To: design team
Subject: kick-off, solar pool surface skimmer

Owners of home pools 3 to 8 m across net leaves and insects by hand every day. We want a floating robot boat that does it on sunlight alone. We already sell pool fittings and chlorine tablets, so it should dose the water with our 76 mm tablet, up to 32 mm thick. Plan for 20,000 a year.

**What it must do**
- Clear a strip at least 330 mm wide at 8 m a minute or more, and get itself away from walls and steps without scuffing them.
- Hold 4 litres of debris, and keep it when the boat stops or backs.
- Let the owner empty it by hand, without tools, with 10 N of wet leaves inside.
- Run 9.5 hours on a charge. The electrical rating is 3.6 W at 7.4 V, the voltage of the packs we already buy.
- Recharge in 8 hours of full sun, or from our 15 to 19 V adapter with its 5.5 x 2.1 mm barrel plug.

**Limits**
- Ready to run, it fits a shelf tray of 550 x 480 x 180 mm.
- Rated mass is 2.13 kg.
- IP68. It lives outdoors in chlorinated or salt water, in full summer sun.
- Works cost of 90 euros, with cells and solar panel.

**Who makes it**
We have moulding, press, turning and assembly shops and a toolroom. Regular suppliers cover castings, extrusions, sheet metal, springs, rubber, foam, textiles, plating, motors and electronics. Tools may be paid off over three years.

Please come back with a layout, the reasons for it, and a plain list of what is met, missed or still to be tested.

**Design reasoning**

## What the pool asks of the boat

At 10 m a minute a boat crosses a 3 m pool in 18 s, so meeting walls is normal duty. The cases that size things:

- **Cruise:** by estimate 0.2 N of thrust from each of two propellers at 370 rpm, for 10 mN m each with seal drag.
- **Jammed propeller:** the full torque that the driver allows.
- **Wall knock:** 0.5 x 2.44 kg x (0.167 m/s)² = 0.034 J.
- **Emptying:** 10 N of wet leaves in the lifted basket.
- **Submersion:** at 1 m, 9.8 kPa on a 96 x 290 mm hatch is 273 N.

Sizes below are in mm; heights are from the keel.

## Where the debris goes

| Choice | Option | At the brief's limits | Verdict |
|---|---|---|---|
| Hull | One centre hull | 2.44 litres at 86 draught needs 200 x 142 of hull; debris passes both sides, into two baskets | Two baskets to make and empty |
| | Two floats with a tunnel | One basket on the centre line | Chosen |
| Basket | Ends under the lid | 163 x 75 x 215 = 2.6 litres, 3.1 with a well in its floor | Misses 4 litres |
| | Hull and lid lengthened over it | 173 more hull and lid | Costs mass and tool size |
| | Trails behind the lid | 163 x 75 x 386 = 4.7 litres | Chosen |
| Drive | One propeller and a rudder | The basket fills the centre line, and the rudder needs its own actuator and seal | Dropped |
| | Paddle wheel in the tunnel | Its blades stand in the debris stream | Dropped |
| | A propeller behind each float | Unequal thrust steers | Chosen |

The floats stand 198 apart at the water line, short of the 330 strip. A funnel arm on each bow widens the mouth to 374. Vanes close the gap between floats and basket, so the surface water goes into the basket's mouth.

A weir hinged in that mouth has a foam float. Inflow ducks it. Upright, its edge stands at 93, above the estimated 86 water line, and it shuts on a sill when the boat backs. A tablet aboard sinks the boat deeper, so that margin of 7 is to be measured with one in.

## Walls

A free roller of 54 diameter lies under each arm's tip. It stands 18 outside the arm and 3 ahead of it, so it touches first and rolls along the wall. Potted ultrasonic sensors look out through the front grille. They sit above water and miss a submerged step; one that lies below the rollers, under 57, meets the bare bows. A bow fender or a way to sense such steps must be worked out before release.

## Staying upright with the basket out

The two floats displace about 2.0 litres at 86 draught; the submerged basket, arms and drives displace the rest. Two foam blocks in the basket's door carry its tail.

When the owner draws the basket out, that support goes. A steel weight of 56 x 20 x 12 on each keel keeps the hull upright: 13.4 cm³ x 7.85 = 105 g each. This costs 0.21 kg against a tight mass rating, and I keep it, subject to the buyer's answer on mass.

## Drives

| Per propeller | Torque |
|---|---|
| Cruise, 370 rpm | 10 mN m |
| Flat out, 700 rpm | 18 mN m |
| Seals breaking away | about 20 mN m |
| Motor, rated | 20 mN m |
| Driver limit, 0.9 A x 49 mN m/A | 44 mN m |

By these estimates a brushed 4.4:1 gear motor covers this, but flat out with only 2 mN m to spare; seal drag, motor heat and brush life are to be tested. Magnetic couplings would avoid rubbing seals but add four magnet rotors. The 90 euro aim settles it: brushed motors, and two lip seals in tandem on each shaft with grease between them.

The 316 shaft is thinnest in torsion at its clip groove, 3.2 across: 16 x 44 / (π x 3.2³) = 7 MPa, against about 120 at yield in shear. A 624 ball bearing takes the thrust. The propeller is 53 across on an axis at 52, so its tips stay 7.5 under water. A bulkhead 42 high keeps a weeping seal's water from the cells.

## Sun to battery

Two packs of 7.4 V and 2.55 Ah hold 37.7 Wh. At 3.6 W that is 10.5 hours. The 192 x 268 laminate gives 8 W, so 4.7 hours before losses; with charger losses and heat I estimate 6 to 7.

At cruise each motor takes 0.20 A at 2.8 V, or 0.6 W. Flat out it would take 0.37 A at 5.2 V, or 1.9 W, and both together 3.8 W, which is over the 3.6 W rating before the board's own share. Full speed is for short bursts. Even then the board must hold the whole boat to 3.6 W: measure all that the boat draws, from packs and laminate together, and trim both motors. So far the model only limits each motor to 0.9 A; the metering is still to be added, and the little speed that this costs is to be tested.

## One dry room

The lid may leak; the room under it may not. The deck is welded to the hull. The hatch has 18 screws and squeezes a 3.2 silicone gasket by 0.8, a quarter. Two posts under the cover come down on the tunnel's roof if water presses it in. A membrane vents the room.

Five M8 bulkhead sockets, two in the bow wall and three in the stern wall, take the leads of sensors, button, laminate and charge socket. These units plug in after the hatch is shut. Motors, packs and pigtails run inside to keyed plugs on the board. The sensor and laminate leads have slack, so grille and lid can be laid aside.

## Emptying and dosing

The basket slides on two rails under the hull. A thumb on one pad draws two barbs out of loops at the stern, and the basket pulls out astern. Its rear end is a door that swings 180 degrees. The tablet sits in a slotted cage, 79 across and 33 high, filled from below through a snap cover.

## Pieces, materials and processes

At 20,000 a year the shells are injection moulded. That asks for draft, even walls of about 2, and snaps or screw bosses formed in the tool.

| Pieces | Material | Process | What it asks |
|---|---|---|---|
| Hull, deck, hatch cover, lid, panel rim, grille, caps, pods, arms, guards, rails, latch, battery straps | ASA, for sun | Moulded; the lid then pad printed | Slides for the hull's drive housings and arm shelves |
| Basket frame, floor, door, flap, tablet cover, rollers | PP, light and weldable to PP cloth | Moulded | Side slides for windows and pin holes |
| Propellers | PP-GF30 | Moulded | Blades that do not overlap |
| Motor mounts; couplings; bushes | PBT-GF30; acetal; HDPE | Moulded | Parting at flange or middle |
| Gasket, socket plug | Silicone | Pressed | Flash line off the sealing faces |
| Propeller shafts | Stainless 316 | Turned, milled, ground | Access from both ends |
| Roller pins | Stainless 316 | Cold headed | Rolled thread |
| Trim weights | Mild steel | Sawn, zinc plated | Plain bar |
| Mesh | PP cloth | Die cut | Flat outlines |
| Tail floats; flap float, battery pads | Foam | Sawn; die cut | Plain blocks |
| Main board | FR4 | Assembled board | Flat, four screws |

Bought: laminate, packs, gear motors, sensors, button, sockets and plugs, bearings, shaft clips, seals, O-rings, vent membrane, inserts, hinge pins, nuts and screws.

## Order of assembly and service

1. Glue in the trim weights, fit the bulkhead sockets, weld the deck.
2. Fit the sealed drive units from astern, then packs and board; plug in and shut the hatch.
3. Fit caps, lid and grille, plugging in each lead.
4. Fit rails, guards, propellers and arms; slide in the basket.

For service, with the basket out, eight screws from below free the lid and grille. One nut frees a propeller.

## Check against the brief

The model that follows still has the open guards. Its release waits for closed guards, an answer to submerged steps, the board's metering, the lid's warning mark, the trim with the basket out, the works cost and the buyer's answer on mass.

| Target | Verdict |
|---|---|
| 550 x 480 x 180 tray | Met: 478 x 418 x 161 over door lip, rollers and panel tabs |
| 2.13 kg | Missed: about 2.44 kg by estimate, 0.21 kg of it trim weights; closed guards and any bow fender will add to it. Question to the buyer: may the rating rise to the mass as weighed? Without the weights it would still be 2.23 kg |
| 330 mm strip | Met: 374 between the arms at the water line |
| 4 litres | Met as basket volume, about 4.7; how full it packs afloat is to be tested |
| Tablet 76 x 32 | Met at nominal size: 76.6 at the cover's ring, 33 high; with only 0.6 of play, the tablets' own tolerance is to be tested, and so is the dose that the slots let out |
| Adapter, 5.5 x 2.1 plug | Met at the socket; the charger is to be tested |
| Emptying without tools | Met as drawn: a thumb frees the latch, a pull opens the door's catches; their forces are to be tested |
| 10 N of leaves | To be tested |
| 8 m a minute | To be tested with the closed guards; estimate 10 with the open ones |
| Pools of 3 to 8 m, no scuffing | To be tested at walls; open at submerged steps |
| Debris kept when stopping or backing | To be tested |
| 9.5 hours | To be tested; 10.5 from the packs at 3.6 W |
| 3.6 W at 7.4 V | To be tested; flat out the motors alone would take 3.8 W, so the board must get its metering first |
| 8 hours of sun | To be tested; hot cells lengthen the charge |
| IP68, salt water, sun | To be tested |
| 20,000 a year | Served by moulding, heading and die cutting |
| 90 euros | Not costed; to be worked out before release, with the tools spread over three years; served by brushed motors, lip seals, a single basket and one rail for both sides |

A weak spot that stays open: with the basket out the hull sits about 4 degrees down by the stern, by estimate. The trim weights' mass and place must be settled by floating it so.

One I do not accept, and count as missed: the guards ring the propellers just ahead of their tips and leave the after half open, within reach of a child in the pool. Each guard must become a cage that keeps fingers off the blades from every side, with an after part that goes on behind the propeller; its openings, and the thrust they cost, are to be worked out and tested. Long hair can still pass the openings, so the boat must not run while people bathe. A mark pad printed in white on both flanks of the lid must say so, as must the instructions; the mark isn't in the model yet, and how the print lasts in sun and chlorine is to be tested.

design.py (build123d, millimetres) builds the pieces and their assembly, and ends with product, the parts list, where each made piece names the folder of its shop programs. Its other words: bodies: what moves as one, the first standing still; joins: how the copies of a body hold; joints: a tree, each at 0 in the pose drawn; after: joints that move first; holds_by: the pair that keeps a setting, or hand, or load; stops: copies that meet at the end of a range; cables: drawn only; order: each copy with the way it comes from, and how far; show: about six seconds of the product at work; comes_out: pulls right out; limbs: a latch, tab or flap that bends as part of its piece; carries: the load of its use; yearly: how many are made in a year; spec: the ratings, loads, sizes and flows of such a product; drives: what moves each axis; balances: it walks, flies, swims or balances. Part 1 of 3:

FILE: design.py
"""Solar pool surface skimmer: twin hulls, two propellers, a trailing mesh basket. x points astern, y to starboard."""

from functools import cache
from math import atan, cos, degrees, pi, radians, sin, tan

from build123d import *


WALL = 2.0
PLAY = 0.3  # between mouldings that only meet
BASE = (Align.CENTER, Align.CENTER, Align.MIN)

# Thread-forming screws and their bosses
SCREW_D, SCREW_L, LID_SCREW_L, SCREW_HEAD = 2.9, 9.5, 13, (5.5, 2.4)
PILOT_D, CLEAR_D, BOSS_D = 2.4, 3.4, 6.4

# Floats, each size at the keel and at the top
HULL_TOP = 140
FLOAT_IN, FLOAT_OUT = (102.5, 96.5), (161.5, 169)
BOW, TRANSOM = (-123, -129.5), (72, 74.5)
BOW_R_IN, BOW_R_OUT = (31, 35), (24, 30)
BILGE_R, HEEL_R = 16, 6
ROOF, BRIDGE_FRONT = 124, -110  # tunnel roof and its front wall

# Sponsons: the step on each side, which runs out into a round boss at the stern
SEAM = 115
SPONSON_OUT, SPONSON_HIGH, SPONSON_LOW, SPONSON_FULL = 174, 30, 28, 6
TAPER_FROM, TUBE_END, TUBE_Y, TUBE_R = 55, 121, 142, 27
SKIRT_TOE, SKIRT_RAKE, SPONSON_RAKE = -29, 36, 20
UPPER_SIDE, UPPER_STERN, UPPER_FOOT = 166, 74, 90  # the dry wall behind the skirt
OVERHANG, STERN = 89, 115
LOOP_Y, LOOP_END, LOOP_BAR, LOOP_SIDE, LOOP_T = (19, 68), 141, 3.6, 6, 3.4
GUIDE_Y, GUIDE_RAMP = 60, 15  # ribs over the basket
VANE_TIP, VANE_L, VANE_ANGLE, VANE_FOOT = (-102.2, 81.3), 28, 105, 45  # turn all the surface water into the basket's mouth
ENTRY_D, ENTRY_FLAT, ENTRY_Z = 8, 3.6, 133.4  # M8 bulkhead sockets (IEC 61076-2-104)
BOW_ENTRIES, STERN_ENTRIES = (-9, 9), (-58, 0, 58)
LEAD_OUT, LEAD_BOOT, PIGTAIL_OUT = 17, 11.5, 11  # where the leads leave plug and socket
DECK_POST, SPRUE_AT = (30, -16), (-6, 14)

# Lid, solar laminate and its rim
LID_EDGE, LID_TOP, LID_WALL = 140, 159.5, 2.1
LID_FRONT, LID_SIDE, LID_R = -132.6, 171.5, 30
SHOULDER_FOOT, SHOULDER_ANGLES, SHOULDER_FULL = 138, (5, 62), 2.4
RIM_X, RIM_Y, RIM_R, RIM_W, RIM_TOP = 100.5, 138.5, 11, 2.6, 160.3
PANEL_X, PANEL_Y, PANEL_T, PANEL_Z = 96, 134, 2.5, 154.5
TAB_W, TAB_REACH, TAB_TOP = 10.5, 7, 161
TABS_X, TABS_Y = (-81, -30, 30, 81), (-108, -38, 38, 108)
NIBS_X, NIB_W, NIB_REACH = (-57, -19, 19, 57), 3.5, 3.6
RIBBONS_X, JUNCTION_X = (-77, -38, 38, 77), 70
BAND_FRONT, BAND_NOSE, BAND_HALF = -133.3, 153.8, (129, 141, 150)
LID_LEDGE, LID_RIB = 14, 12  # floor under the laminate
DRAIN_Y, DRAIN_L, DRAIN_W = 73, 20, 6  # in the gutter between laminate and rim
BOW_SCREWS = [(-119, y) for y in (-98, -25, 25, 98)]
STERN_SCREWS = [(104, y) for y in (-80, -30, 30, 80)]
CUP_D = 10.6

# Front grille and wall sensors
GRILLE_BACK, GRILLE_FACE, GRILLE_Z, GRILLE_HALF = -130.2, -132, (131.5, 136, 151.4), (92, 146, 138)
GRILLE_RIBS, GRILLE_PITCH = 4, 3.8
SENSOR_Y, SENSOR_Z, SENSOR_FACE, SENSOR_OVAL, BEZEL_OVAL, BEZEL_FRONT = 62, 142, -131, (46, 13.6), (50.6, 17.6), -136
SENSOR_EAR, SENSOR_SEAT, SENSOR_BACK = 27, -121.5, -115

# Stern caps
CAP_END, NECK_R, BUTTON_D = 127.5, 21, 12
TETHER_R, TETHER_W, STUD_D = 15, 3, 3  # of the socket's plug

# Deck, hatch and its gasket
DECK_TOP = HULL_TOP + WALL
HATCH_X, HATCH_L, HATCH_W, HATCH_R = -44, 96, 290, 16
GROOVE_AT, GROOVE_W, GASKET_W, GASKET_H = 3.4, 3.8, 2.6, 3.2
COVER_SEAT, COVER_SQUEEZE, COVER_FLANGE, COVER_DOME = 146.5, 0.8, 3, 151.5
COVER_EAR, COVER_SKIRT, COVER_PITCH, COVER_POSTS = 9, 14.2, 44, [(-30, -62), (-30, 62)]
COVER_CORNER = (HATCH_R + COVER_EAR) * cos(radians(45)) - HATCH_R
COVER_SCREWS = [(HATCH_X + s * x, y) for s in (-1, 1) for x, y in [(HATCH_L / 2 + COVER_EAR, (k - 2.5) * COVER_PITCH) for k in range(6)] + [(HATCH_L / 2 + COVER_CORNER, t * (HATCH_W / 2 + COVER_CORNER)) for t in (-1, 1)]]
COVER_SCREWS += [(HATCH_X, s * (HATCH_W / 2 + COVER_EAR)) for s in (-1, 1)]
VENT_AT = (-10, 0)

# Board, batteries and trim weights
BOARD_X, BOARD_L, BOARD_W, BOARD_Z, BOARD_T = -52, 64, 104, 134, 1.6
BOARD_HOLES = [(sx * (BOARD_L / 2 - 4.5), sy * (BOARD_W / 2 - 4.5)) for sx in (-1, 1) for sy in (-1, 1)]
PACK_X, PACK_Y, PACK_Z, PACK = -73, 125.5, 17, (69, 19, 37.5)
STRAP_X, STRAP_SPAN, STRAP_W, STRAP_Z, PAD_T = -70, 16.5, 14, 17, 1.4
PAD = (STRAP_W, 12, 2)
TRIM_X, TRIM_Z, TRIM = -70, 4, (56, 20, 12)  # flat steel on each keel keeps the hull upright without its basket; the draught is about 85
BULKHEAD_TOP = 42

# Propeller drives: sizes along x, about the shaft's axis
DRIVE_Y, DRIVE_Z = 133, 52
SHROUD_END, SHROUD_Z, SHROUD_HALF = 83, (27, 83), (25, 27)
POD_SCREW, SPIGOT_D, SPIGOT_END, RING_CORD, RING_BORE = 17.5, 36, 69, 2, 39.2
NOSE_END, NOSE_D = 102, (17, 12.4)
SEAL, SEAL_AT, BUSH = (5, 11, 4), 80, (5.2, 8, 7)  # two seals in tandem with grease between them
BEARING, BEARING_AT, CLIP, CLIP_AT = (4, 13, 5), 69.1, (3.2, 7, 0.6), 68.45  # 624 and DIN 6799
MOTOR_D, MOTOR_L, MOTOR_FACE, MOTOR_BOSS, MOTOR_HOLES = 24.4, 48, 44, (7, 2.5), 8.5  # 25 mm gearmotor
JOURNAL_D, JOURNAL_FLAT, MOTOR_SHAFT_END = 4, 1.5, 55.5  # the motor's and the propeller shaft's D ends
MOUNT_FACE, MOUNT_CUP, MOUNT_SCREW = 67, (24, 10.4), 15.2
COUPLING_X, COUPLING_D, COUPLING_PLAY = (47.7, 67.3), 8, 0.1
SHAFT_D, SHAFT_FROM, THREAD_FROM, SHAFT_END, SHAFT_RELIEF = 5, 61.5, 122, 128.5, 2.3
SEAT_D, SEAT_CONE, FLAT_FROM, FLAT_AT = 4.4, (101.9, 103), 103.5, 1.7  # the propeller's seat passes the seals without touching their lips
PROP_R, HUB_D, HUB_FROM, HUB_END, BLADES, BLADE_T, BLADE_EDGE = 26.5, 11.5, 104, 133, 3, 2, 1.2
BLADE_LEAD, BLADE_PHASE = 105, 45
BLADE_ROWS = [(4, 14), (8, 27), (12.5, 36), (17, 38), (21, 33), (23.8, 24), (25.7, 13), (PROP_R - 0.2, 5)]  # radius, chord
PROP_MIDDLE = (HUB_FROM + HUB_END) / 2
GUARD_X, GUARD_T, GUARD_Z, GUARD_HALF, GUARD_R, GUARD_HORN = (102, 115), 2.5, (20, 86), (30.4, 33.6), 12, 106
GUARD_SCREWS, GUARD_TOE, GUARD_WEB = [(97, 106), (97, 150)], 87, (101, 77.5)

# Funnel arms and rollers
ARM_TOP, ARM_BOTTOM, ARM_OUT, ARM_TIP, ARM_BLADE = 123, 57, 190, -173.5, 2.4
ARM_HEEL, ARM_THROAT, ARM_ROOT = (-93, -62), -164, (-126, 135)
COLLAR_H, COLLAR_END, COLLAR_SLOT = 5, -87, (-94, -87.5, 171.2, 173.6)
SHELF_TOP, ARM_SCREWS = 105, [(-98, 177.5), (-119, 171)]
ROLLER_AT, ROLLER_R, ROLLER_T, NOTCH_TOP = (-150.5, 182), 27, 12, 70.5
PIN_D, PIN_L, PIN_HEAD, PIN_THREAD, PIN_NECK, PIN_SOCKET = 6, 10, (10, 2.4), (4, 0.7, 7), (3.1, 1.4), (3, 2)
INSERT, POST_D, POST_WEB = (5, 8), 9, 216  # M4 heat-set insert and its post

# Basket
BASKET_FRONT, BASKET_END, BASKET_HALF, BASKET_TOP, BASKET_BOTTOM, BASKET_R = -100, 288, 83.5, 120.5, 42, 7
BASKET_WALL, MESH_T, MESH_LAP = 1.8, 0.3, 2.5
DOOR_FRONT, DOOR_SILL, DOOR_HINGE_Y = 209, 69, 72
DOOR_AXIS = (BASKET_END + 3.5, DOOR_SILL)
DOOR_STOP = (76, 52)
CATCH_X, CATCH_Y, CATCH_Z, CATCH_T, CATCH_BITE, CATCH_RAMP, CATCH_BEND = 210.4, (54, 72), 96, 2.2, 1.4, 50, 4.6  # a catch by each side wall
KEEPER_X = (206.8, 208.8)
HOOK_Z, HOOK_HALF, HOOK_END = (98, 108), (15, 66), 300.5  # ledge and lip
FLOAT_X, FLOAT_Y, FLOAT_FOOT, FLOAT_SOCKET = (217, 281), (58.5, 74.5), 54, 22  # foam that carries the basket's tail
DOOR_WINDOW = (214, 284, 7.5, 54)
TOP_WINDOW = [(199.5, 7.5), (199.5, 48), (174, 74), (143, 74), (143, 16), (153, 7.5)]
UPPER_WINDOW = [(201, 110), (201, 101), (186, 87), (148, 87), (148, 110)]
LOW_WINDOW = (213, 282, 48, 66.5)
TUNNEL_WINDOWS = [(x, x + 44, 50, 102) for x in (-76, -24, 28)]
TAIL_WINDOW = (7.5, 54, 75, 96)
FLANGE_X, FLANGE_Z, FLANGE_OUT = (-88, 106), 111.5, 87.3
RAIL_X, RAIL_IN, RAIL_WEB, RAIL_SCREWS = (-100, 112), 84.6, 87.8, [(x, 93) for x in (-82, 6, 94)]
RAIL_MOUTH, RAIL_FLARE, RAIL_DROP, RAIL_FOOT = 12, 4.5, 9, 80  # lead-in at each end, and the fin under it
WELL_X, WELL_Z, WELL_RAMPS = (-86, 100), 12, (47, 31)
FLOOR_WINDOWS = [(x, x + 37, y, y + 45) for x in range(115, 260, 43) for y in (-73.5, -22.5, 28.5)]
FLOOR_RIBS_X, FLOOR_RIB_Y, FLOOR_RIB = range(112, 260, 43), 25.5, 8
WELL_WINDOWS = [(-52, -10, y, y + 40) for y in (-67.5, -20, 27.5)]  # down the aft ramp from its top
TABLET_X, TABLET_D, TABLET_H = -3, 79, 33  # takes a 3 inch chlorine tablet up to 32 thick
FINGER_R, FINGER_W, FINGER_T, FINGER_LEDGE, FINGER_BITE, FINGER_RAMP, TABLET_COVER_R = 43, 12, 2.2, 27, 0.8, 52, 49
FLAP_AXIS, FLAP_HALF, FLAP_HIGH, FLAP_FACES, SILL_TOP = (-94, 49), 80.5, 44, (-1.6, 0.2), 55
FLAP_FOAM, FLAP_FOAM_Z = (40, 10, 4), 25
LATCH_TAIL, LATCH_ROOT, LATCH_BAR, LATCH_T, LATCH_LEG, LATCH_SCREWS = 58, 85, (125.2, 136.8), 3, 28, [(81, -36), (81, 36)]
ROOF_RIBS_X, ROOF_RIB = (55, 81, 139), (5.5, 10)  # under the basket's top, round the latch; their depth at the walls and in the middle
LATCH_BEND = 3.3  # degrees
BARB_Y, BARB_TOP, THUMB_W = (28, 44), 126.3, 22
DOWEL_D, DOWEL_L = 2, 12

PIN_BOSS = ARM_BOTTOM + ROLLER_T + 0.4
BASKET_IN = BASKET_HALF - BASKET_WALL
BASKET_CEILING = BASKET_TOP - BASKET_WALL
FLOOR_TOP = BASKET_BOTTOM + BASKET_WALL
BASKET_DRAFT = 0.55
SHAFT_SHOULDER = BEARING_AT + BEARING[2]


# ---------------------------------------------------------------- shapes that several pieces use


def slope(angle):
    return tan(radians(angle))


def block(x0, x1, y0, y1, z0, z1):
    return Solid.make_box(abs(x1 - x0), abs(y1 - y0), abs(z1 - z0), Plane((min(x0, x1), min(y0, y1), min(z0, z1))))


def outline(points, radii=None):
    """A closed flat wire through points, its corners rounded by radii."""
    points, edges, ends = [Vector(*p) for p in points], [], []
    for k, (p, r) in enumerate(zip(points, radii or [0] * len(points))):
        a, b = (points[k - 1] - p).normalized(), (points[(k + 1) % len(points)] - p).normalized()
        half = radians(a.get_angle(b)) / 2
        ends.append((p + a * (r / tan(half)), p + (a + b).normalized() * (r / sin(half) - r), p + b * (r / tan(half)), r))
    for (start, crown, end, r), following in zip(ends, ends[1:] + ends[:1]):
        if r:
            edges.append(Edge.make_three_point_arc(start, crown, end))
        edges.append(Edge.make_line(end, following[0]))
    return Wire(edges)


def plan(x0, x1, y0, y1, z, r=0):
    return outline([(x0, y0, z), (x1, y0, z), (x1, y1, z), (x0, y1, z)], r if isinstance(r, tuple) else [r] * 4)


def drafted(x0, x1, y0, y1, z0, z1, draft=1.0, r=0):
    """A block of that plan at z0, which narrows toward z1 by the draft."""
    d = abs(z1 - z0) * slope(draft)
    radii = r if isinstance(r, tuple) else (r,) * 4
    return Solid.make_loft([plan(x0, x1, y0, y1, z0, radii), plan(x0 + d, x1 - d, y0 + d, y1 - d, z1, tuple(v - d if v else 0 for v in radii))], ruled=True)


def prism(points, along, radii=None):
    return Solid.extrude(Face(outline(points, radii)), Vector(*along))


def tongue(root, tip, y, half, z0, z1):
    """A flat lug along x, drafted toward its tip."""
    section = lambda x, d: outline([(x, y - half + d, z0 + d), (x, y + half - d, z0 + d), (x, y + half - d, z1 - d), (x, y - half + d, z1 - d)])
    return Solid.make_loft([section(root, 0), section(tip, abs(tip - root) * slope(0.55))], ruled=True)


def peg(start, end, d, draft=0.0):
    """A round pin or boss, d across at start, which narrows toward end by the draft."""
    way = Vector(*end) - Vector(*start)
    if not draft:
        return Solid.make_cylinder(d / 2, way.length, Plane(start, z_dir=way))
    return Solid.make_cone(d / 2, d / 2 - way.length * slope(draft), way.length, Plane(start, z_dir=way))


def boss(x, y, face, root, d=BOSS_D):
    return peg((x, y, face), (x, y, root), d, -0.7)


def hole(x, y, z0, z1, d):
    return peg((x, y, z0), (x, y, z1), d)


def pilot(mouth, floor):
    return peg(mouth, floor, PILOT_D, 0.55)


def turned(profile):
    """A solid of revolution about z from (radius, z) corners."""
    return Solid.revolve(Face(outline([(r, 0, z) for r, z in profile])), 360, Axis.Z)


def both_sides(*shapes):
    return [s for shape in shapes for s in (shape, shape.mirror(Plane.XZ))]


def at_height(size, z):
    return size[0] + (size[1] - size[0]) * z / HULL_TOP


# ---------------------------------------------------------------- skin of hull and lid


def float_plan(z, inset=0.0, stern_r=0):
    x0, x1 = at_height(BOW, z) + inset, at_height(TRANSOM, z) - inset
    y0, y1 = at_height(FLOAT_IN, z) + inset, at_height(FLOAT_OUT, z) - inset
    return plan(x0, x1, y0, y1, z, (at_height(BOW_R_IN, z) - inset, stern_r, stern_r, at_height(BOW_R_OUT, z) - inset))


@cache
def float_body(inset=0.0, top=HULL_TOP):
    body = Solid.make_loft([float_plan(inset, inset), float_plan(top, inset)], ruled=True)
    body = body.fillet(BILGE_R - inset, body.edges().group_by(Axis.Z)[0].sort_by(Axis.X)[:-1])
    return body.fillet(HEEL_R - inset, body.faces().sort_by(Axis.X)[-1].edges().sort_by(Axis.Z)[:-1])


def bridge_body(inset=0.0, top=HULL_TOP):
    front, low = BRIDGE_FRONT + inset, ROOF + inset
    side = [(front - 0.02 * (top - HULL_TOP), -112, top), (front + 0.02 * (HULL_TOP - low), -112, low), (UPPER_STERN + 6, -112, low), (UPPER_STERN + 6, -112, top)]
    return prism(side, (0, 224, 0), (0, 3 - inset, 0, 0))


def upper_wall(inset, draft):
    """The dry room's outline abaft the skirt's toe."""
    drop = (UPPER_FOOT - 40) * slope(draft)
    x, y, r = UPPER_STERN - inset + drop, UPPER_SIDE - inset + drop, 8 - inset
    return drafted(-70, x, -y, y, 40, HULL_TOP + 6, draft, (0, r, r, 0))


def sponson_section(x, side, inset):
    t = (max(x - TAPER_FROM, 0) / (TUBE_END - TAPER_FROM)) ** 2
    start = SPONSON_HIGH if side > 0 else SPONSON_LOW
    half = SPONSON_OUT - TUBE_Y + (TUBE_R - SPONSON_OUT + TUBE_Y) * t - inset
    mid = SEAM - side * bool(inset)
    high = start + (TUBE_R - start) * t - inset + bool(inset)
    n, lean, points = 1 / (1 / SPONSON_FULL + (0.5 - 1 / SPONSON_FULL) * t), slope(1.5), []
    for k in range(17):
        a = pi * k / 16
        r = (abs(cos(a)) ** n + abs(sin(a)) ** n) ** (-1 / n)
        rise = high * r * sin(a)
        points.append(Vector(x, TUBE_Y + (half - lean * rise) * r * cos(a), mid + side * rise))
    ways = [Vector(0, -lean, way * side) * (high * pi / 16) for way in (1, -1)]
    return Wire([Edge.make_spline(points, ways, parameters=list(range(17)), scale=False), Edge.make_line(points[-1], points[0])])


@cache
def sponson_body(side, inset=0.0):
    """The half above (1) or below (-1) the seam."""
    first, last = -60, TUBE_END - max(inset, 0)
    return Solid.make_loft([sponson_section(first + (last - first) * k / 16, side, inset) for k in range(17)])


def ahead_of_toe(rake, shift=0.0):
    """All that lies ahead of a raked plane through the skirt's toe."""
    x = lambda z: SKIRT_TOE + shift - (z - SEAM) * slope(rake)
    return prism([(-200, -200, 70), (x(70), -200, 70), (x(165), -200, 165), (-200, -200, 165)], (0, 400, 0))


def overhang_body(inset=0.0, top=SEAM):
    low = OVERHANG + inset
    side = lambda z: [(60, at_height(FLOAT_IN, z) + inset, z), (STERN - inset - (SEAM - z) * 0.02, at_height(FLOAT_IN, z) + inset, z), (STERN - inset - (SEAM - z) * 0.02, TUBE_Y, z), (60, TUBE_Y, z)]
    return Solid.make_loft([outline(side(low)), outline(side(top))], ruled=True)


@cache
def lid_body(inset=0.0):
    a0, a1 = (radians(a) for a in SHOULDER_ANGLES)

    def section(f, z):
        x0, x1, y = (crown + (edge - crown) * f for crown, edge in ((-RIM_X - 1.5, LID_FRONT + inset), (RIM_X + 1.5, STERN - inset), (RIM_Y + 1.5, LID_SIDE - inset)))
        return plan(x0, x1, -y, y, z, RIM_R + 1.5 + (LID_R - inset - RIM_R - 1.5) * f)

    angles = [a0 + (a1 - a0) * k / 6 for k in range(7)]
    curve = [(r * cos(a), r * sin(a)) for a in angles for r in [(cos(a) ** SHOULDER_FULL + sin(a) ** SHOULDER_FULL) ** (-1 / SHOULDER_FULL)]]
    (u0, v0), (u1, v1) = curve[0], curve[-1]
    rows = [((u - u1) / (u0 - u1), SHOULDER_FOOT + (LID_TOP - inset - SHOULDER_FOOT) * (v - v0) / (v1 - v0)) for u, v in curve]
    skirt = drafted(LID_FRONT + inset, STERN - inset, inset - LID_SIDE, LID_SIDE - inset, SHOULDER_FOOT, SEAM - bool(inset), -0.8, LID_R - inset)
    return Solid.make_loft([section(*row) for row in rows]).fuse(skirt)


def band_body(inset=0.0):
    """The flat sloping band along the lid's front."""
    back, front, (aft, nose, foot) = 1 - RIM_X, BAND_FRONT + inset, (h - 1.6 * inset for h in BAND_HALF)
    top = [(front + 0.17, -nose, BAND_NOSE - inset), (back, -aft, TAB_TOP - 0.2 - inset), (back, aft, TAB_TOP - 0.2 - inset), (front + 0.17, nose, BAND_NOSE - inset)]
    return Solid.make_loft([outline([(front, -foot, 136 - inset), (back, -foot - 12, 136 - inset), (back, foot + 12, 136 - inset), (front, foot, 136 - inset)]), outline(top)], ruled=True)


def under_lid(lift=0.0):
    """All that lies under the lid's stepped lower edge."""
    ahead = ahead_of_toe(SKIRT_RAKE, lift) & block(-200, 0, -200, 200, 70, LID_EDGE + lift)
    tunnel = prism([(60, -97 - lift, 100), (60, 97 + lift, 100), (60, 95.5 + lift, ROOF + 4 + lift), (60, -95.5 - lift, ROOF + 4 + lift)], (140, 0, 0))
    return [ahead, tunnel]


def rim_block(grow, z0, z1, draft):
    return drafted(-RIM_X - grow, RIM_X + grow, -RIM_Y - grow, RIM_Y + grow, z0, z1, draft, RIM_R + grow)


def grille_outline(x, grow=0.0):
    (chin, low, top), (mouth, foot, brow) = GRILLE_Z, GRILLE_HALF
    half = [(mouth - 4, chin), (mouth, low), (foot + grow, low), (brow + grow, top + grow)]
    return [(x, y, z) for y, z in half] + [(x, -y, z) for y, z in reversed(half)]


def neck_hole():
    return peg((TUBE_END - 4, TUBE_Y, SEAM), (TUBE_END + 1, TUBE_Y, SEAM), 2 * NECK_R + PLAY)


# ---------------------------------------------------------------- hull


def shroud_body(inset=0.0, start=68, end=SHROUD_END):
    """The housing round each drive's collar, on the transom."""
    low, top = SHROUD_Z[0] + inset, SHROUD_Z[1] if inset else OVERHANG + 1
    half = [h - inset for h in SHROUD_HALF]
    section = lambda x, d: outline([(x, DRIVE_Y - half[0] - d, low - d), (x, DRIVE_Y + half[0] + d, low - d), (x, DRIVE_Y + half[1] + d, top + d), (x, DRIVE_Y - half[1] - d, top + d)], (9 - inset, 9 - inset, 0, 0))
    return Solid.make_loft([section(start, 0), section(end, (end - start) * slope(0.7) * bool(inset))], ruled=True)


def pod_screws():
    return [(sy * POD_SCREW, sz * POD_SCREW) for sy in (-1, 1) for sz in (-1, 1)]


@cache
def dry_room(inset=WALL, top=HULL_TOP + 1):
    abaft = prism([(SKIRT_TOE - inset - 1.4, -200, 45), (100, -200, 45), (100, -200, 150), (SKIRT_TOE - inset - 0.3, -200, 150)], (0, 400, 0)).cut(upper_wall(inset * 1.3, -0.55))
    return float_body(inset, top).fuse(bridge_body(inset, top) & block(-200, 200, 0, 200, 0, 200)).cut(abaft)


@cache
def trough(inset=WALL):
    """The wet space in the sponson and over it, outside the dry wall."""
    above = prism([(SKIRT_TOE - 0.1, 0, SEAM), (130, 0, SEAM), (130, 0, 150), (SKIRT_TOE - 0.5, 0, 150)], (0, 200, 0)).cut(block(0, 140, -1, 104, 100, ROOF + inset))
    over_shroud = drafted(70, SHROUD_END - inset, DRIVE_Y - SHROUD_HALF[1] + inset + 0.3, DRIVE_Y + SHROUD_HALF[1] - inset - 0.3, SHROUD_Z[1] + inset, 95, -1)
    room = sponson_body(-1, inset).cut(ahead_of_toe(SPONSON_RAKE, inset)).fuse(overhang_body(inset, ROOF + 3), above, over_shroud)
    return room.cut(upper_wall(0, 0.55))


def shelf_outline(z, d=0.0):
    return outline([(-92 - d, 160, z), (-92 - d, 183 - d, z), (-112, 183 - d, z), (-128 + d, 173, z), (-117 + d, 155, z)], (0, 4, 8, 5, 0))


def horn_slot(grow=0.0):
    """Takes the end of the guard's outer leg"""
    y = DRIVE_Y + GUARD_HALF[1]
    return drafted(GUARD_X[0] - 0.35 - grow, GUARD_X[1] + 0.35 + grow, y - GUARD_T - 0.2 - grow, y + 1.5 + grow, OVERHANG + 2, GUARD_HORN + 0.4 + grow, 0.6)


def entry_hole(y, x0, x1):
    """Its flat keeps the socket from turning"""
    return peg((x0, y, ENTRY_Z), (x1, y, ENTRY_Z), ENTRY_D + 0.2).cut(block(x0, x1, y - 5, y + 5, ENTRY_Z + ENTRY_FLAT + 0.1, ENTRY_Z + 5))


@cache
def make_hull():
    with BuildPart() as half:
        add([float_body(), bridge_body() & block(-200, 200, 0, 200, 0, 200)])
        add(sponson_body(-1).cut(ahead_of_toe(SPONSON_RAKE)))
        add([overhang_body(), shroud_body()])
        # stern ledge, the wall under it, and the loop that the basket's latch catches in
        add(overhang_body(0, ROOF + WALL) & block(0, STERN - LID_WALL - 0.8, 0, 104, 0, 200))
        add(block(UPPER_STERN, STERN - LID_WALL - 0.8, 0, 98, ROOF, ROOF + WALL))
        add(trough(), mode=Mode.SUBTRACT)
        add(drafted(STERN - 6, LOOP_END, *LOOP_Y, ROOF, ROOF + LOOP_T, 1, 2))
        add(drafted(STERN + 7, LOOP_END - LOOP_BAR, LOOP_Y[0] + LOOP_SIDE, LOOP_Y[1] - LOOP_SIDE, ROOF, ROOF + LOOP_T, -1, 1), mode=Mode.SUBTRACT)
        # collar and screw bosses of the drive
        add(shroud_body(WALL, TRANSOM[0] + 1.6, SHROUD_END + 1), mode=Mode.SUBTRACT)
        add(peg((SHROUD_END - 1, DRIVE_Y, DRIVE_Z), (71, DRIVE_Y, DRIVE_Z), RING_BORE + 3.6, -0.7))
        add([peg((SHROUD_END, DRIVE_Y + y, DRIVE_Z + z), (71, DRIVE_Y + y, DRIVE_Z + z), 7.6, -0.7) for y, z in pod_screws()])
        # shelf for the arm
        add(Solid.make_loft([shelf_outline(SHELF_TOP - 3, 0.1), shelf_outline(SHELF_TOP)], ruled=True))
        add([Solid.make_loft([plan(x - 0.6, x + 0.6, 155, 165.5, SHELF_TOP - 19), plan(x - 0.8, x + 0.8, 155, 179, SHELF_TOP - 2)], ruled=True) for x in (-104.5, -112)])
        # vane from the float's bow to the basket's mouth
        add(drafted(0, VANE_L, -1.35, 1.35, ROOF + 4, VANE_FOOT, 0.55).rotate(Axis.Z, VANE_ANGLE).moved(Pos(*VANE_TIP)))
        add(dry_room(), mode=Mode.SUBTRACT)
        add([hole(x, y, SHELF_TOP - 4, SHELF_TOP + 1, CLEAR_D) for x, y in ARM_SCREWS], mode=Mode.SUBTRACT)
        add([peg((65, DRIVE_Y, DRIVE_Z), (80, DRIVE_Y, DRIVE_Z), SPIGOT_D + 0.4), peg((74, DRIVE_Y, DRIVE_Z), (SHROUD_END + 1, DRIVE_Y, DRIVE_Z), RING_BORE)], mode=Mode.SUBTRACT)
        add(peg((SHROUD_END - 1, DRIVE_Y, DRIVE_Z), (SHROUD_END - 3.2, DRIVE_Y, DRIVE_Z), RING_BORE + 1.4, 20), mode=Mode.SUBTRACT)  # lead-in for the O-ring
        add([pilot((SHROUD_END, DRIVE_Y + y, DRIVE_Z + z), (74.2, DRIVE_Y + y, DRIVE_Z + z)) for y, z in pod_screws()], mode=Mode.SUBTRACT)
        # seat of the stern cap with its keyway, and the trough's drain
        add([neck_hole(), block(TUBE_END - 4, TUBE_END + 1, TUBE_Y - 2.2, TUBE_Y + 2.2, SEAM - NECK_R - 2.2, SEAM), hole(110, TUBE_Y - 4, 80, 93, 4)], mode=Mode.SUBTRACT)
        # seats of guard, rail and battery strap, their screw holes blind
        for x, y in GUARD_SCREWS:
            add([boss(x, y, GUARD_Z[1], OVERHANG + 0.5), boss(x, y, GUARD_Z[1] + 10, OVERHANG + 0.5)])
            add(pilot((x, y, GUARD_Z[1]), (x, y, GUARD_Z[1] + 8.4)), mode=Mode.SUBTRACT)
        add([drafted(x, x + 4.5, GUARD_WEB[0] - 0.9, GUARD_WEB[0] + 0.9, OVERHANG + 0.5, GUARD_Z[1] + lift) for x, lift in ((GUARD_TOE, 0), (GUARD_X[1] - 6, 0.15))])
        add(horn_slot(), mode=Mode.SUBTRACT)
        for x, y in RAIL_SCREWS:
            add(boss(x, y, ROOF + 10.4, ROOF + 1))
            add(pilot((x, y, ROOF), (x, y, ROOF + 8.8)), mode=Mode.SUBTRACT)
        for y in (PACK_Y - STRAP_SPAN, PACK_Y + STRAP_SPAN):
            add(boss(STRAP_X, y, STRAP_Z, 0) & float_body(1))
            add(pilot((STRAP_X, y, STRAP_Z), (STRAP_X, y, 7 if y < PACK_Y else 4.6)), mode=Mode.SUBTRACT)
        # cradle: the trim weight lies between four ribs, and the pack above it on the two end ones
        fore, aft = TRIM_X - TRIM[0] / 2, TRIM_X + TRIM[0] / 2
        ribs = [(fore - 0.8, PACK_Z + 6), (fore + 12, TRIM_Z + 8), (aft - 12, TRIM_Z + 8), (aft + 0.8, PACK_Z + 6)]
        add([drafted(x - 0.75, x + 0.75, PACK_Y - 13, PACK_Y + 13, 0, top, 0.55) & float_body(1) for x, top in ribs])
        add(drafted(fore + 5, aft - 5, PACK_Y - TRIM[1] / 2 - 0.05, PACK_Y + TRIM[1] / 2 + 0.05, TRIM_Z, TRIM_Z + 9, -0.6), mode=Mode.SUBTRACT)
        add(drafted(fore - 2, aft + 2, PACK_Y - PACK[1] / 2 - 0.2, PACK_Y + PACK[1] / 2 + 0.2, PACK_Z, PACK_Z + 8, -1), mode=Mode.SUBTRACT)
        # the pack's front stop, and the bulkhead that keeps a weeping shaft seal from the cells
        fore, aft = PACK_X - PACK[0] / 2 - 0.3, PACK_X + PACK[0] / 2 + 0.3
        add([drafted(-132, fore, PACK_Y - 0.85, PACK_Y + 0.85, 0, PACK_Z + 12, 0.55) & float_body(1), drafted(aft, aft + 1.9, 98, 168, 0, BULKHEAD_TOP, 0.55) & float_body(1)])
        # rib over the basket, ramped astern, and its front stop
        end, low = STERN - 4, BASKET_TOP + 0.5
        ramp = prism([(-120, 0, ROOF + 1), (-120, 0, low), (end - GUIDE_RAMP, 0, low), (end, 0, ROOF), (end, 0, ROOF + 1)], (0, 100, 0))
        add(drafted(BASKET_FRONT, end, GUIDE_Y - 0.7, GUIDE_Y + 0.7, ROOF + 0.5, low) & ramp)
        add(drafted(BASKET_FRONT - 2.1, BASKET_FRONT + 0.05, GUIDE_Y - 8, GUIDE_Y + 8, ROOF + 0.5, BASKET_TOP - 3, 0.6))
    with BuildPart() as hull:
        add(both_sides(half.part))
        # cups for the lid's screws, board bosses, deck post, the sprue's stub and cable entries
        add([boss(x, y, DECK_TOP, ROOF + 1, CUP_D) for x, y in STERN_SCREWS])
        add([boss(x, y, HULL_TOP, ROOF - 1, CUP_D - 2 * WALL) for x, y in STERN_SCREWS], mode=Mode.SUBTRACT)
        add([hole(x, y, HULL_TOP - 1, DECK_TOP + 1, CLEAR_D) for x, y in STERN_SCREWS], mode=Mode.SUBTRACT)
        add([boss(BOARD_X + x, y, BOARD_Z, ROOF + 1) for x, y in BOARD_HOLES])
        add([pilot((BOARD_X + x, y, BOARD_Z), (BOARD_X + x, y, ROOF + 1.4)) for x, y in BOARD_HOLES], mode=Mode.SUBTRACT)
        add([drafted(DECK_POST[0] - a, DECK_POST[0] + a, DECK_POST[1] - b, DECK_POST[1] + b, ROOF + 1, HULL_TOP, 0.6) for a, b in ((9, 1.5), (1.5, 9))])
        add(boss(*SPRUE_AT, DECK_TOP, ROOF + 1, 4.2))
        add([entry_hole(y, BRIDGE_FRONT - 1, BRIDGE_FRONT + 4) for y in BOW_ENTRIES] + [entry_hole(y, UPPER_STERN - 4, UPPER_STERN + 1) for y in STERN_ENTRIES], mode=Mode.SUBTRACT)
    return hull.part


# ---------------------------------------------------------------- lid and what it carries


def lid_windows():
    x, y = RIM_X - LID_LEDGE, RIM_Y - LID_LEDGE
    step = (2 * y + LID_RIB) / 3
    return [(*sorted((s * LID_RIB / 2, s * x)), -y + k * step, -y + (k + 1) * step - LID_RIB) for s in (-1, 1) for k in range(3)]


@cache
def lid_room(inset=LID_WALL):
    room = lid_body(inset).fuse(band_body(inset), *both_sides(sponson_body(1, inset)))
    return room.cut(rim_block(PLAY + inset, PANEL_Z - inset, 165, -1.5))


@cache
def make_lid():
    with BuildPart() as lid:
        add([lid_body(), band_body(), *both_sides(sponson_body(1))])
        add(lid_room(), mode=Mode.SUBTRACT)
        add([boss(x, y, DECK_TOP, 154.7) for x, y in BOW_SCREWS] + [boss(x, y, DECK_TOP, LID_TOP) & lid_body(LID_WALL / 2) for x, y in STERN_SCREWS])
        add(rim_block(PLAY, PANEL_Z, 165, -1.5), mode=Mode.SUBTRACT)
        add(under_lid(), mode=Mode.SUBTRACT)
        add([prism(grille_outline(BAND_FRONT - 2, PLAY), (8, 0, 0)), *both_sides(neck_hole())], mode=Mode.SUBTRACT)
        add(block(BAND_FRONT, BAND_FRONT + 1, -GRILLE_HALF[2], GRILLE_HALF[2], GRILLE_Z[2] + PLAY, BAND_NOSE - 0.1))  # lip over the grille that takes the gate
        # openings under the laminate and screw holes
        add([prism([(x0, y0, 150), (x1, y0, 150), (x1, y1, 150), (x0, y1, 150)], (0, 0, 6), [8] * 4) for x0, x1, y0, y1 in lid_windows()], mode=Mode.SUBTRACT)
        add([pilot((x, y, DECK_TOP), (x, y, 152.8 + 1.7 * (x > 0))) for x, y in BOW_SCREWS + STERN_SCREWS], mode=Mode.SUBTRACT)
        # two drains at the recess's low, aft edge let rain and splash out over the stern ledge; they stay free of sealant
        gutter = RIM_X - RIM_W
        drain = Face(plan(gutter - DRAIN_W, gutter, DRAIN_Y - DRAIN_L / 2, DRAIN_Y + DRAIN_L / 2, PANEL_Z + 1, 2))
        add(both_sides(Solid.extrude(drain, (0, 0, -LID_WALL - 2))), mode=Mode.SUBTRACT)
    return lid.part


def make_panel_rim():
    tabs = [(x - TAB_W / 2, x + TAB_W / 2, *sorted((s * (RIM_Y - 0.6), s * (RIM_Y - 0.6 - TAB_REACH)))) for x in TABS_X for s in (-1, 1)]
    tabs += [(*sorted((s * (RIM_X - 0.6), s * (RIM_X - 0.6 - TAB_REACH))), y - TAB_W / 2, y + TAB_W / 2) for y in TABS_Y for s in (-1, 1)]
    nibs = [(x - NIB_W / 2, x + NIB_W / 2, *sorted((s * (RIM_Y - 1.4), s * (RIM_Y - 1.4 - NIB_REACH)))) for x in NIBS_X for s in (-1, 1)]
    with BuildPart() as rim:
        add(rim_block(0, PANEL_Z, RIM_TOP, 1))
        add(rim_block(-RIM_W, PANEL_Z, RIM_TOP, -1), mode=Mode.SUBTRACT)
        fillet(rim.edges().group_by(Axis.Z)[-1], 0.6)
        add([drafted(*tab, PANEL_Z + PANEL_T, TAB_TOP, 3, 1) for tab in tabs] + [drafted(*nib, PANEL_Z + PANEL_T, RIM_TOP - 0.7, 3, 0.6) for nib in nibs])
    return rim.part


def make_solar_panel():
    with BuildPart() as panel:
        with BuildSketch():
            RectangleRounded(2 * PANEL_X, 2 * PANEL_Y, RIM_R - 4)
        extrude(amount=PANEL_T)
        with Locations(*[(x, 0, PANEL_T) for x in RIBBONS_X]):
            Box(1.4, 2 * PANEL_Y - 16, 0.6)
        with Locations((JUNCTION_X, 0, -3)):  # potted junction
            Box(14, 20, 6)
    return panel.part


def oval(y, size, x0, x1, draft=0.0):
    d = abs(x1 - x0) * slope(draft)
    section = lambda x, w, h: outline([(x, y - w / 2, SENSOR_Z - h / 2), (x, y + w / 2, SENSOR_Z - h / 2), (x, y + w / 2, SENSOR_Z + h / 2), (x, y - w / 2, SENSOR_Z + h / 2)], [h / 2 - 0.3] * 4)
    return Solid.make_loft([section(x0, *size), section(x1, size[0] - 2 * d, size[1] - 2 * d)], ruled=True)


def make_front_grille():
    with BuildPart() as grille:
        add(prism(grille_outline(GRILLE_FACE), (GRILLE_BACK - GRILLE_FACE, 0, 0)))
        for k in range(GRILLE_RIBS):
            z = GRILLE_Z[1] + 1.6 + k * GRILLE_PITCH
            add(block(BAND_FRONT, GRILLE_FACE, -160, 160, z - 0.7, z + 0.7) & prism(grille_outline(BAND_FRONT), (3, 0, 0)))
        add(block(BAND_FRONT - 1, GRILLE_FACE, 4 - GRILLE_HALF[0], GRILLE_HALF[0] - 4, GRILLE_Z[0], GRILLE_Z[0] + 1.8))
        for y in (-SENSOR_Y, SENSOR_Y):
            add(oval(y, BEZEL_OVAL, GRILLE_FACE, BEZEL_FRONT, 2))
            add(oval(y, (SENSOR_OVAL[0] + 0.4, SENSOR_OVAL[1] + 0.4), GRILLE_BACK, BEZEL_FRONT - 1, -1), mode=Mode.SUBTRACT)
            for ear in (y - SENSOR_EAR, y + SENSOR_EAR):
                add(peg((SENSOR_SEAT, ear, SENSOR_Z), (GRILLE_BACK, ear, SENSOR_Z), 5.8, -0.7))
                add(pilot((SENSOR_SEAT, ear, SENSOR_Z), (GRILLE_BACK, ear, SENSOR_Z)), mode=Mode.SUBTRACT)
        add(both_sides(block(GRILLE_BACK, BOW[1] - 0.03, 133, 138, GRILLE_Z[1], HULL_TOP)))  # pads against the bows
        for x, y in BOW_SCREWS:  # tongues under the deck's ears
            add(tongue(GRILLE_BACK, x + 4, y, 4.2, HULL_TOP - WALL - 0.1, HULL_TOP + 0.06))
            add(hole(x, y, HULL_TOP - 4, HULL_TOP + 1, CLEAR_D), mode=Mode.SUBTRACT)
    return grille.part


def make_wall_sensor():
    with BuildPart() as sensor:
        add(oval(0, SENSOR_OVAL, SENSOR_FACE, SENSOR_BACK))
        add(oval(0, (2 * SENSOR_EAR + 7, 8), SENSOR_SEAT, SENSOR_SEAT + WALL))
        add([peg((SENSOR_FACE, y, SENSOR_Z), (SENSOR_FACE - 1.2, y, SENSOR_Z), 11.5) for y in (-14, 14)])
        add([peg((SENSOR_SEAT - 1, y, SENSOR_Z), (SENSOR_BACK, y, SENSOR_Z), CLEAR_D) for y in (-SENSOR_EAR, SENSOR_EAR)], mode=Mode.SUBTRACT)
    return sensor.part


def make_stern_cap():
    """Along z from the end of the stern boss; its groove is shut in between hull and lid."""
    length, groove = CAP_END - TUBE_END, WALL + 0.15
    with BuildPart() as cap:
        add(turned([(BUTTON_D / 2 + 0.1, 0.1), (NECK_R - 1.8, 0.1), (NECK_R - 1.7, -groove - 1.8), (NECK_R + 2.5, -groove - 1.8), (NECK_R + 2.5, -groove), (NECK_R, -groove), (NECK_R, 0.1),
                    (TUBE_R, 0.1), (TUBE_R - 0.12, length), (TUBE_R - 2.1, length), (TUBE_R - 2.6, 2.1), (BUTTON_D / 2 + 0.1, 2.1)]))
        fillet(cap.edges().group_by(Axis.Z)[-1], 0.6)
        add(block(-2, 2, -NECK_R - 2, -NECK_R + 1, -groove, 0.1))  # key
        add(hole(0, -TETHER_R, 0, 3, STUD_D), mode=Mode.SUBTRACT)  # takes the stud of the socket's plug; to port it drains the recess
    return cap.part


def make_power_button():
    """12 mm panel button; the panel's face at z = 0"""
    with BuildPart() as button:
        add(turned([(0, -18), (5, -18), (5, -10), (BUTTON_D / 2, -10), (BUTTON_D / 2, 0), (8.5, 0), (8.5, 1), (7.5, 2), (5, 2), (5, 3.5), (0, 3.5)]))
    return button.part


def make_charge_socket():
    """12 mm panel socket for a 5.5 x 2.1 barrel plug"""
    with BuildPart() as socket:
        add(turned([(0, -18), (5, -18), (5, -10), (BUTTON_D / 2, -10), (BUTTON_D / 2, 0), (8, 0), (8, 2), (2.8, 2), (2.8, -8), (1, -8), (1, -2), (0, -2)]))
    return socket.part


def make_panel_nut():
    with BuildPart() as nut:
        with BuildSketch():
            RegularPolygon(7.5, 6, major_radius=False)
            Circle(BUTTON_D / 2, mode=Mode.SUBTRACT)
        extrude(amount=2.5)
    return nut.part


def make_socket_plug():
    """Keeps water out of the charge socket, and hangs by its tether from a stud in the stern cap"""
    r = STUD_D / 2
    with BuildPart() as plug:
        with BuildSketch(Plane.XY.offset(2)):
            SlotArc(CenterArc((0, 0), TETHER_R, 60, 210), TETHER_W)
            with Locations(Rot(0, 0, 60)):
                Rectangle(TETHER_R, TETHER_W, align=(Align.MIN, Align.CENTER))
            Rectangle(14, 6, align=(Align.MIN, Align.CENTER))  # pull tab
        extrude(amount=1.6)
        add(turned([(0, 3.6), (8, 3.6), (8, 2), (2.95, 2), (2.95, -1), (2.5, -1.6), (1.4, -1.6), (1.4, 2), (0, 2)]))
        add(turned([(0, 3.6), (2.6, 3.6), (2.6, 0), (r, 0), (r, -2), (r + 0.7, -2), (r + 0.7, -2.5), (1, -4.5), (0, -4.5)]).moved(Pos(0, -TETHER_R, 0)))
    return plug.part


# ---------------------------------------------------------------- deck, hatch and dry fittings


def hatch_block(grow, z0, z1, draft=0.0):
    return drafted(HATCH_X - HATCH_L / 2 - grow, HATCH_X + HATCH_L / 2 + grow, -HATCH_W / 2 - grow, HATCH_W / 2 + grow, z0, z1, draft, HATCH_R + grow)


def hatch_ring(middle, width, z0, z1, draft=0.0):
    return hatch_block(middle + width / 2, z0, z1, draft).cut(hatch_block(middle - width / 2, z0, z1, -draft))


@cache
def make_deck():
    groove_top = COVER_SEAT - 0.5
    with BuildPart() as deck:
        with BuildSketch(Plane.XY.offset(HULL_TOP)):
            for shape in both_sides(Face(float_plan(HULL_TOP, 0.8)).moved(Pos(0, 0, -HULL_TOP))):
                add(shape)
            add(Face(plan(BRIDGE_FRONT + 0.3, UPPER_STERN, -112, 112, 0)))
            add(Face(plan(SKIRT_TOE - 0.5, 90, -180, 180, 0)).cut(Face(plan(-70, UPPER_STERN - 0.5, 0.5 - UPPER_SIDE, UPPER_SIDE - 0.5, 0, 7.5))), mode=Mode.SUBTRACT)
            for x, y in BOW_SCREWS:
                add(Face(plan(x - 4.5, BRIDGE_FRONT + 3, y - 4.5, y + 4.5, 0, (4, 0, 0, 4))))
        extrude(amount=WALL)
        # lips that locate it in the hull for welding
        add(both_sides(drafted(-95, -40, FLOAT_OUT[1] - WALL - 1.6, FLOAT_OUT[1] - WALL - 0.3, HULL_TOP, HULL_TOP - 2), drafted(-20, 60, UPPER_SIDE - 3.7, UPPER_SIDE - 2.4, HULL_TOP, HULL_TOP - 2),
                       drafted(UPPER_STERN - 3.7, UPPER_STERN - 2.4, 70, 155, HULL_TOP, HULL_TOP - 2), drafted(BRIDGE_FRONT + WALL + 0.25, BRIDGE_FRONT + WALL + 1.55, 50, 95, HULL_TOP, HULL_TOP - 2)))
        add([hatch_ring(GROOVE_AT + s * (GROOVE_W / 2 + 0.75), 1.5, DECK_TOP, groove_top, 1) for s in (-1, 1)])
        add(hatch_ring(COVER_EAR + 1.6, 1.5, DECK_TOP, groove_top, 1))  # ties the bosses together
        add(hatch_block(0, HULL_TOP - 1, DECK_TOP + 0.01), mode=Mode.SUBTRACT)
        for x, y in COVER_SCREWS:
            add([boss(x, y, COVER_SEAT, DECK_TOP), boss(x, y, COVER_SEAT - 10.2, HULL_TOP, 5.6)])
            add(pilot((x, y, COVER_SEAT), (x, y, COVER_SEAT - 8.6)), mode=Mode.SUBTRACT)
        add([hole(x, y, HULL_TOP - 1, DECK_TOP + 1, CLEAR_D) for x, y in BOW_SCREWS], mode=Mode.SUBTRACT)
    return deck.part


def make_hatch_gasket():
    """30 Shore A, squeezed by a quarter under the cover's tongue."""
    with BuildPart() as gasket:
        add(hatch_ring(GROOVE_AT, GASKET_W, DECK_TOP, DECK_TOP + GASKET_H))
        fillet(gasket.edges().group_by(Axis.Z)[0] + gasket.edges().group_by(Axis.Z)[-1], 0.8)
    return gasket.part


def make_hatch_cover():
    """Its flange is a channel between the skirt and the dome's wall, which stands over the gasket."""
    top = COVER_SEAT + COVER_FLANGE
    with BuildPart() as cover:
        add(hatch_block(COVER_SKIRT, DECK_TOP + 0.6, top, 1))
        add(hatch_block(COVER_SKIRT - 1.6, DECK_TOP + 0.6, COVER_SEAT, 1), mode=Mode.SUBTRACT)
        add(hatch_block(GROOVE_AT + 1.6, top, COVER_DOME, 10))
        add(hatch_block(GROOVE_AT - 1.2, COVER_SEAT, COVER_DOME - WALL, 10), mode=Mode.SUBTRACT)
        add(hatch_ring(GROOVE_AT, 1.6, COVER_SEAT, DECK_TOP + GASKET_H - COVER_SQUEEZE, 1))
        add([drafted(HATCH_X - HATCH_L / 2 - 3, HATCH_X + HATCH_L / 2 + 3, y - 0.6, y + 0.6, COVER_DOME - 1.5, COVER_SEAT) for y in (-114, -76, -40, 40, 76, 114)])
        # posts that come down on the tunnel's roof when water presses on the cover
        add([drafted(x - a, x + a, y - b, y + b, COVER_DOME - 1.5, ROOF + WALL + 0.5, 0.6) for x, y in COVER_POSTS for a, b in ((4.5, 0.8), (0.8, 4.5))])
        add([hole(x, y, COVER_SEAT - 1, top + 1, CLEAR_D) for x, y in COVER_SCREWS] + [hole(*VENT_AT, COVER_SEAT, COVER_DOME + 1, 3)], mode=Mode.SUBTRACT)
    return cover.part


def make_vent():
    with BuildPart() as vent:
        Cylinder(6, 0.4, align=BASE)
    return vent.part


def make_bulkhead_socket():
    """Fitted from inside: the wall's inner face is at z = 0, and the O-ring lies in the flange"""
    r = ENTRY_D / 2
    with BuildPart() as socket:
        add(turned([(0, -PIGTAIL_OUT), (r, -PIGTAIL_OUT), (r, -2.5), (6, -2.5), (6, 0), (r + 1.3, 0), (r + 1.3, -0.75), (r, -0.75), (r, 9), (2.8, 9), (2.8, 3), (0, 3)]))
        add(block(-r, r, ENTRY_FLAT, r + 1, 0, 9), mode=Mode.SUBTRACT)
    return socket.part


def make_bulkhead_ring():
    """O-ring 8 x 1"""
    with BuildPart() as ring:
        Torus(ENTRY_D / 2 + 0.5, 0.5)
    return ring.part


def make_bulkhead_nut():
    with BuildPart() as nut:
        with BuildSketch():
            RegularPolygon(5.5, 6, major_radius=False)
            Circle(ENTRY_D / 2, mode=Mode.SUBTRACT)
        extrude(amount=2.5)
    return nut.part


def make_lead_plug():
    """Moulded onto a unit's lead, which leaves along x; it lies as it sits on its socket"""
    r = ENTRY_D / 2
    with BuildPart() as plug:
        add(turned([(r, 5), (5, 5), (5, 12), (4.4, 12), (4.4, LEAD_OUT + 3), (3.6, LEAD_OUT + 3.8), (0, LEAD_OUT + 3.8), (0, 3.2), (2.75, 3.2), (2.75, 9), (r, 9)]))
        add(peg((0, 0, LEAD_OUT), (LEAD_BOOT, 0, LEAD_OUT), 6.4, 5))
    return plug.part


def make_main_board():
    with BuildPart() as board:
        with BuildSketch():
            RectangleRounded(BOARD_L, BOARD_W, 3)
            with Locations(*BOARD_HOLES):
                Circle(1.6, mode=Mode.SUBTRACT)
        extrude(amount=BOARD_T)
    return board.part


def make_battery():
    with BuildPart() as pack:
        Box(*PACK, align=BASE)
        fillet(pack.edges().filter_by(Axis.X), 8)
    return pack.part


def make_trim_weight():
    with BuildPart() as weight:
        Box(*TRIM, align=BASE)
    return weight.part


def make_battery_pad():
    """2 mm foam, squeezed by the strap."""
    with BuildPart() as pad:
        Box(*PAD, align=BASE)
    return pad.part

def make_battery_strap():
    inside, top = PACK[1] / 2 + 0.5, PACK_Z + PACK[2] + PAD_T - STRAP_Z
    spread = top * slope(1.5)
    half = [(inside, top), (inside + spread, 0), (STRAP_SPAN + 4.5, 0), (STRAP_SPAN + 4.5, WALL), (inside + spread + WALL, WALL), (inside + WALL, top + WALL)]
    corners = half + [(-y, z) for y, z in reversed(half)]
    with BuildPart() as strap:
        add(prism([(-STRAP_W, y, z) for y, z in corners], (2 * STRAP_W, 0, 0), [1, 2, 0, 0, 0.8, 3, 3, 0.8, 0, 0, 2, 1]))
        add(drafted(-STRAP_W / 2 - 0.6, STRAP_W / 2 + 0.6, -30, 30, 0, top + WALL), mode=Mode.INTERSECT)
        add([hole(0, y, -1, 3, CLEAR_D) for y in (-STRAP_SPAN, STRAP_SPAN)], mode=Mode.SUBTRACT)
    return strap.part


# ---------------------------------------------------------------- drives: each piece but the guards along z, which is the product's x; y is up


def make_motor_pod():
    plate, bore, seals_end = SHROUD_END + WALL, SPIGOT_D / 2 - WALL, SEAL_AT + 2 * SEAL[2]
    low, top = SHROUD_Z[0] - DRIVE_Z, SHROUD_Z[1] + WALL - DRIVE_Z
    with BuildPart() as pod:
        add(prism([(-SHROUD_HALF[0], low, SHROUD_END), (SHROUD_HALF[0], low, SHROUD_END), (SHROUD_HALF[1], top, SHROUD_END), (-SHROUD_HALF[1], top, SHROUD_END)], (0, 0, WALL), (9, 9, 2, 2)))
        add(turned([(0, SPIGOT_END), (SPIGOT_D / 2 - 0.3, SPIGOT_END), (SPIGOT_D / 2, 74), (SPIGOT_D / 2, 77), (RING_BORE / 2 - 0.2, 77), (RING_BORE / 2 - 0.1, SHROUD_END), (NOSE_D[0] / 2, SHROUD_END),
                    (NOSE_D[0] / 2, plate), (NOSE_D[0] / 2 - 0.2, seals_end + 1), (NOSE_D[1] / 2, seals_end + 4), (NOSE_D[1] / 2 - 0.3, NOSE_END), (0, NOSE_END)]))
        add(peg((0, 0, SPIGOT_END), (0, 0, SHROUD_END), 2 * bore, 0.7), mode=Mode.SUBTRACT)
        add([boss(0, s * (MOUNT_SCREW - 0.6), SPIGOT_END, SHROUD_END, 6) for s in (-1, 1)] + [boss(0, 0, SPIGOT_END, SHROUD_END, NOSE_D[0])])
        add([pilot((0, y, SPIGOT_END), (0, y, SHROUD_END)) for y in (-MOUNT_SCREW, MOUNT_SCREW)], mode=Mode.SUBTRACT)
        # seats of bearing, seals and bush, each with its lead-in
        add(turned([(0, SPIGOT_END), (BEARING[1] / 2 + 0.3, SPIGOT_END), (BEARING[1] / 2 + 0.025, SPIGOT_END + 0.5), (BEARING[1] / 2 - 0.02, SHAFT_SHOULDER), (SEAL[1] / 2 + 0.3, SHAFT_SHOULDER), (SEAL[1] / 2 + 0.03, SEAL_AT),
                    (SEAL[1] / 2 - 0.045, seals_end), (BUSH[1] / 2 + 0.3, seals_end), (BUSH[1] / 2 + 0.04, NOSE_END - BUSH[2]), (BUSH[1] / 2, NOSE_END - 2.9), (BUSH[1] / 2, NOSE_END), (0, NOSE_END)]), mode=Mode.SUBTRACT)
        add([hole(x, y, SHROUD_END, plate, CLEAR_D) for x, y in pod_screws()], mode=Mode.SUBTRACT)
    return pod.part


def mount_cup(grow, z0, z1):
    half = [size / 2 + grow for size in MOUNT_CUP]
    return drafted(-half[0], half[0], -half[1], half[1], z0, z1, 0.6, half[1] - 0.3)


def make_motor_mount():
    """Carries the motor on an oval cup round the coupling, registers in the pod and shuts the bearing in"""
    bore = SPIGOT_D / 2 - WALL
    with BuildPart() as mount:
        add([hole(0, 0, MOUNT_FACE, SPIGOT_END, SPIGOT_D - 0.2), mount_cup(WALL, SPIGOT_END, MOTOR_FACE)])
        add(mount_cup(0, SPIGOT_END, MOTOR_FACE + WALL), mode=Mode.SUBTRACT)
        register = turned([(bore - 1.5, SPIGOT_END), (bore - 0.05, SPIGOT_END), (bore - 0.07, SPIGOT_END + 1.5), (bore - 0.4, SPIGOT_END + 2), (bore - 1.45, SPIGOT_END + 2)])
        add(register.cut(block(-4.2, 4.2, -20, 20, 0, 100)))
        add([hole(0, s * MOUNT_SCREW, MOUNT_FACE, SPIGOT_END, CLEAR_D) for s in (-1, 1)], mode=Mode.SUBTRACT)
        add([hole(x, 0, MOTOR_FACE, MOTOR_FACE + WALL, d) for x, d in ((0, MOTOR_BOSS[0] + 0.1), (MOTOR_HOLES, CLEAR_D), (-MOTOR_HOLES, CLEAR_D))], mode=Mode.SUBTRACT)
    return mount.part


def make_motor_case():
    """A 370 can on a spur gearbox with two M3 holes in its face"""
    back, r, nose, bore = MOTOR_FACE - MOTOR_L, MOTOR_D / 2, MOTOR_FACE + MOTOR_BOSS[1], JOURNAL_D / 2 + 0.03
    with BuildPart() as case:
        add(turned([(0, back - 1.5), (3.1, back - 1.5), (3.1, back), (r, back), (r, back + 30.4), (r - 0.6, back + 31), (r, back + 31), (r, MOTOR_FACE - 0.6), (r - 0.6, MOTOR_FACE),
                    (MOTOR_BOSS[0] / 2, MOTOR_FACE), (MOTOR_BOSS[0] / 2, nose), (bore, nose), (bore, MOTOR_FACE - 10.1), (0, MOTOR_FACE - 10.1)]))
        add([block(x - 0.25, x + 0.25, -1, 1, back - 3.5, back) for x in (-9, 9)])
        add([hole(x, 0, MOTOR_FACE, MOTOR_FACE - 4.5, 3) for x in (-MOTOR_HOLES, MOTOR_HOLES)], mode=Mode.SUBTRACT)
    return case.part


def make_motor_rotor():
    """The gearbox's output shaft"""
    r = JOURNAL_D / 2
    with BuildPart() as rotor:
        add(turned([(0, MOTOR_FACE - 10), (r, MOTOR_FACE - 10), (r, MOTOR_SHAFT_END - 0.4), (r - 0.4, MOTOR_SHAFT_END), (0, MOTOR_SHAFT_END)]))
        add(block(-r, r, JOURNAL_FLAT, r + 1, COUPLING_X[0] - 0.2, MOTOR_SHAFT_END), mode=Mode.SUBTRACT)
    return rotor.part
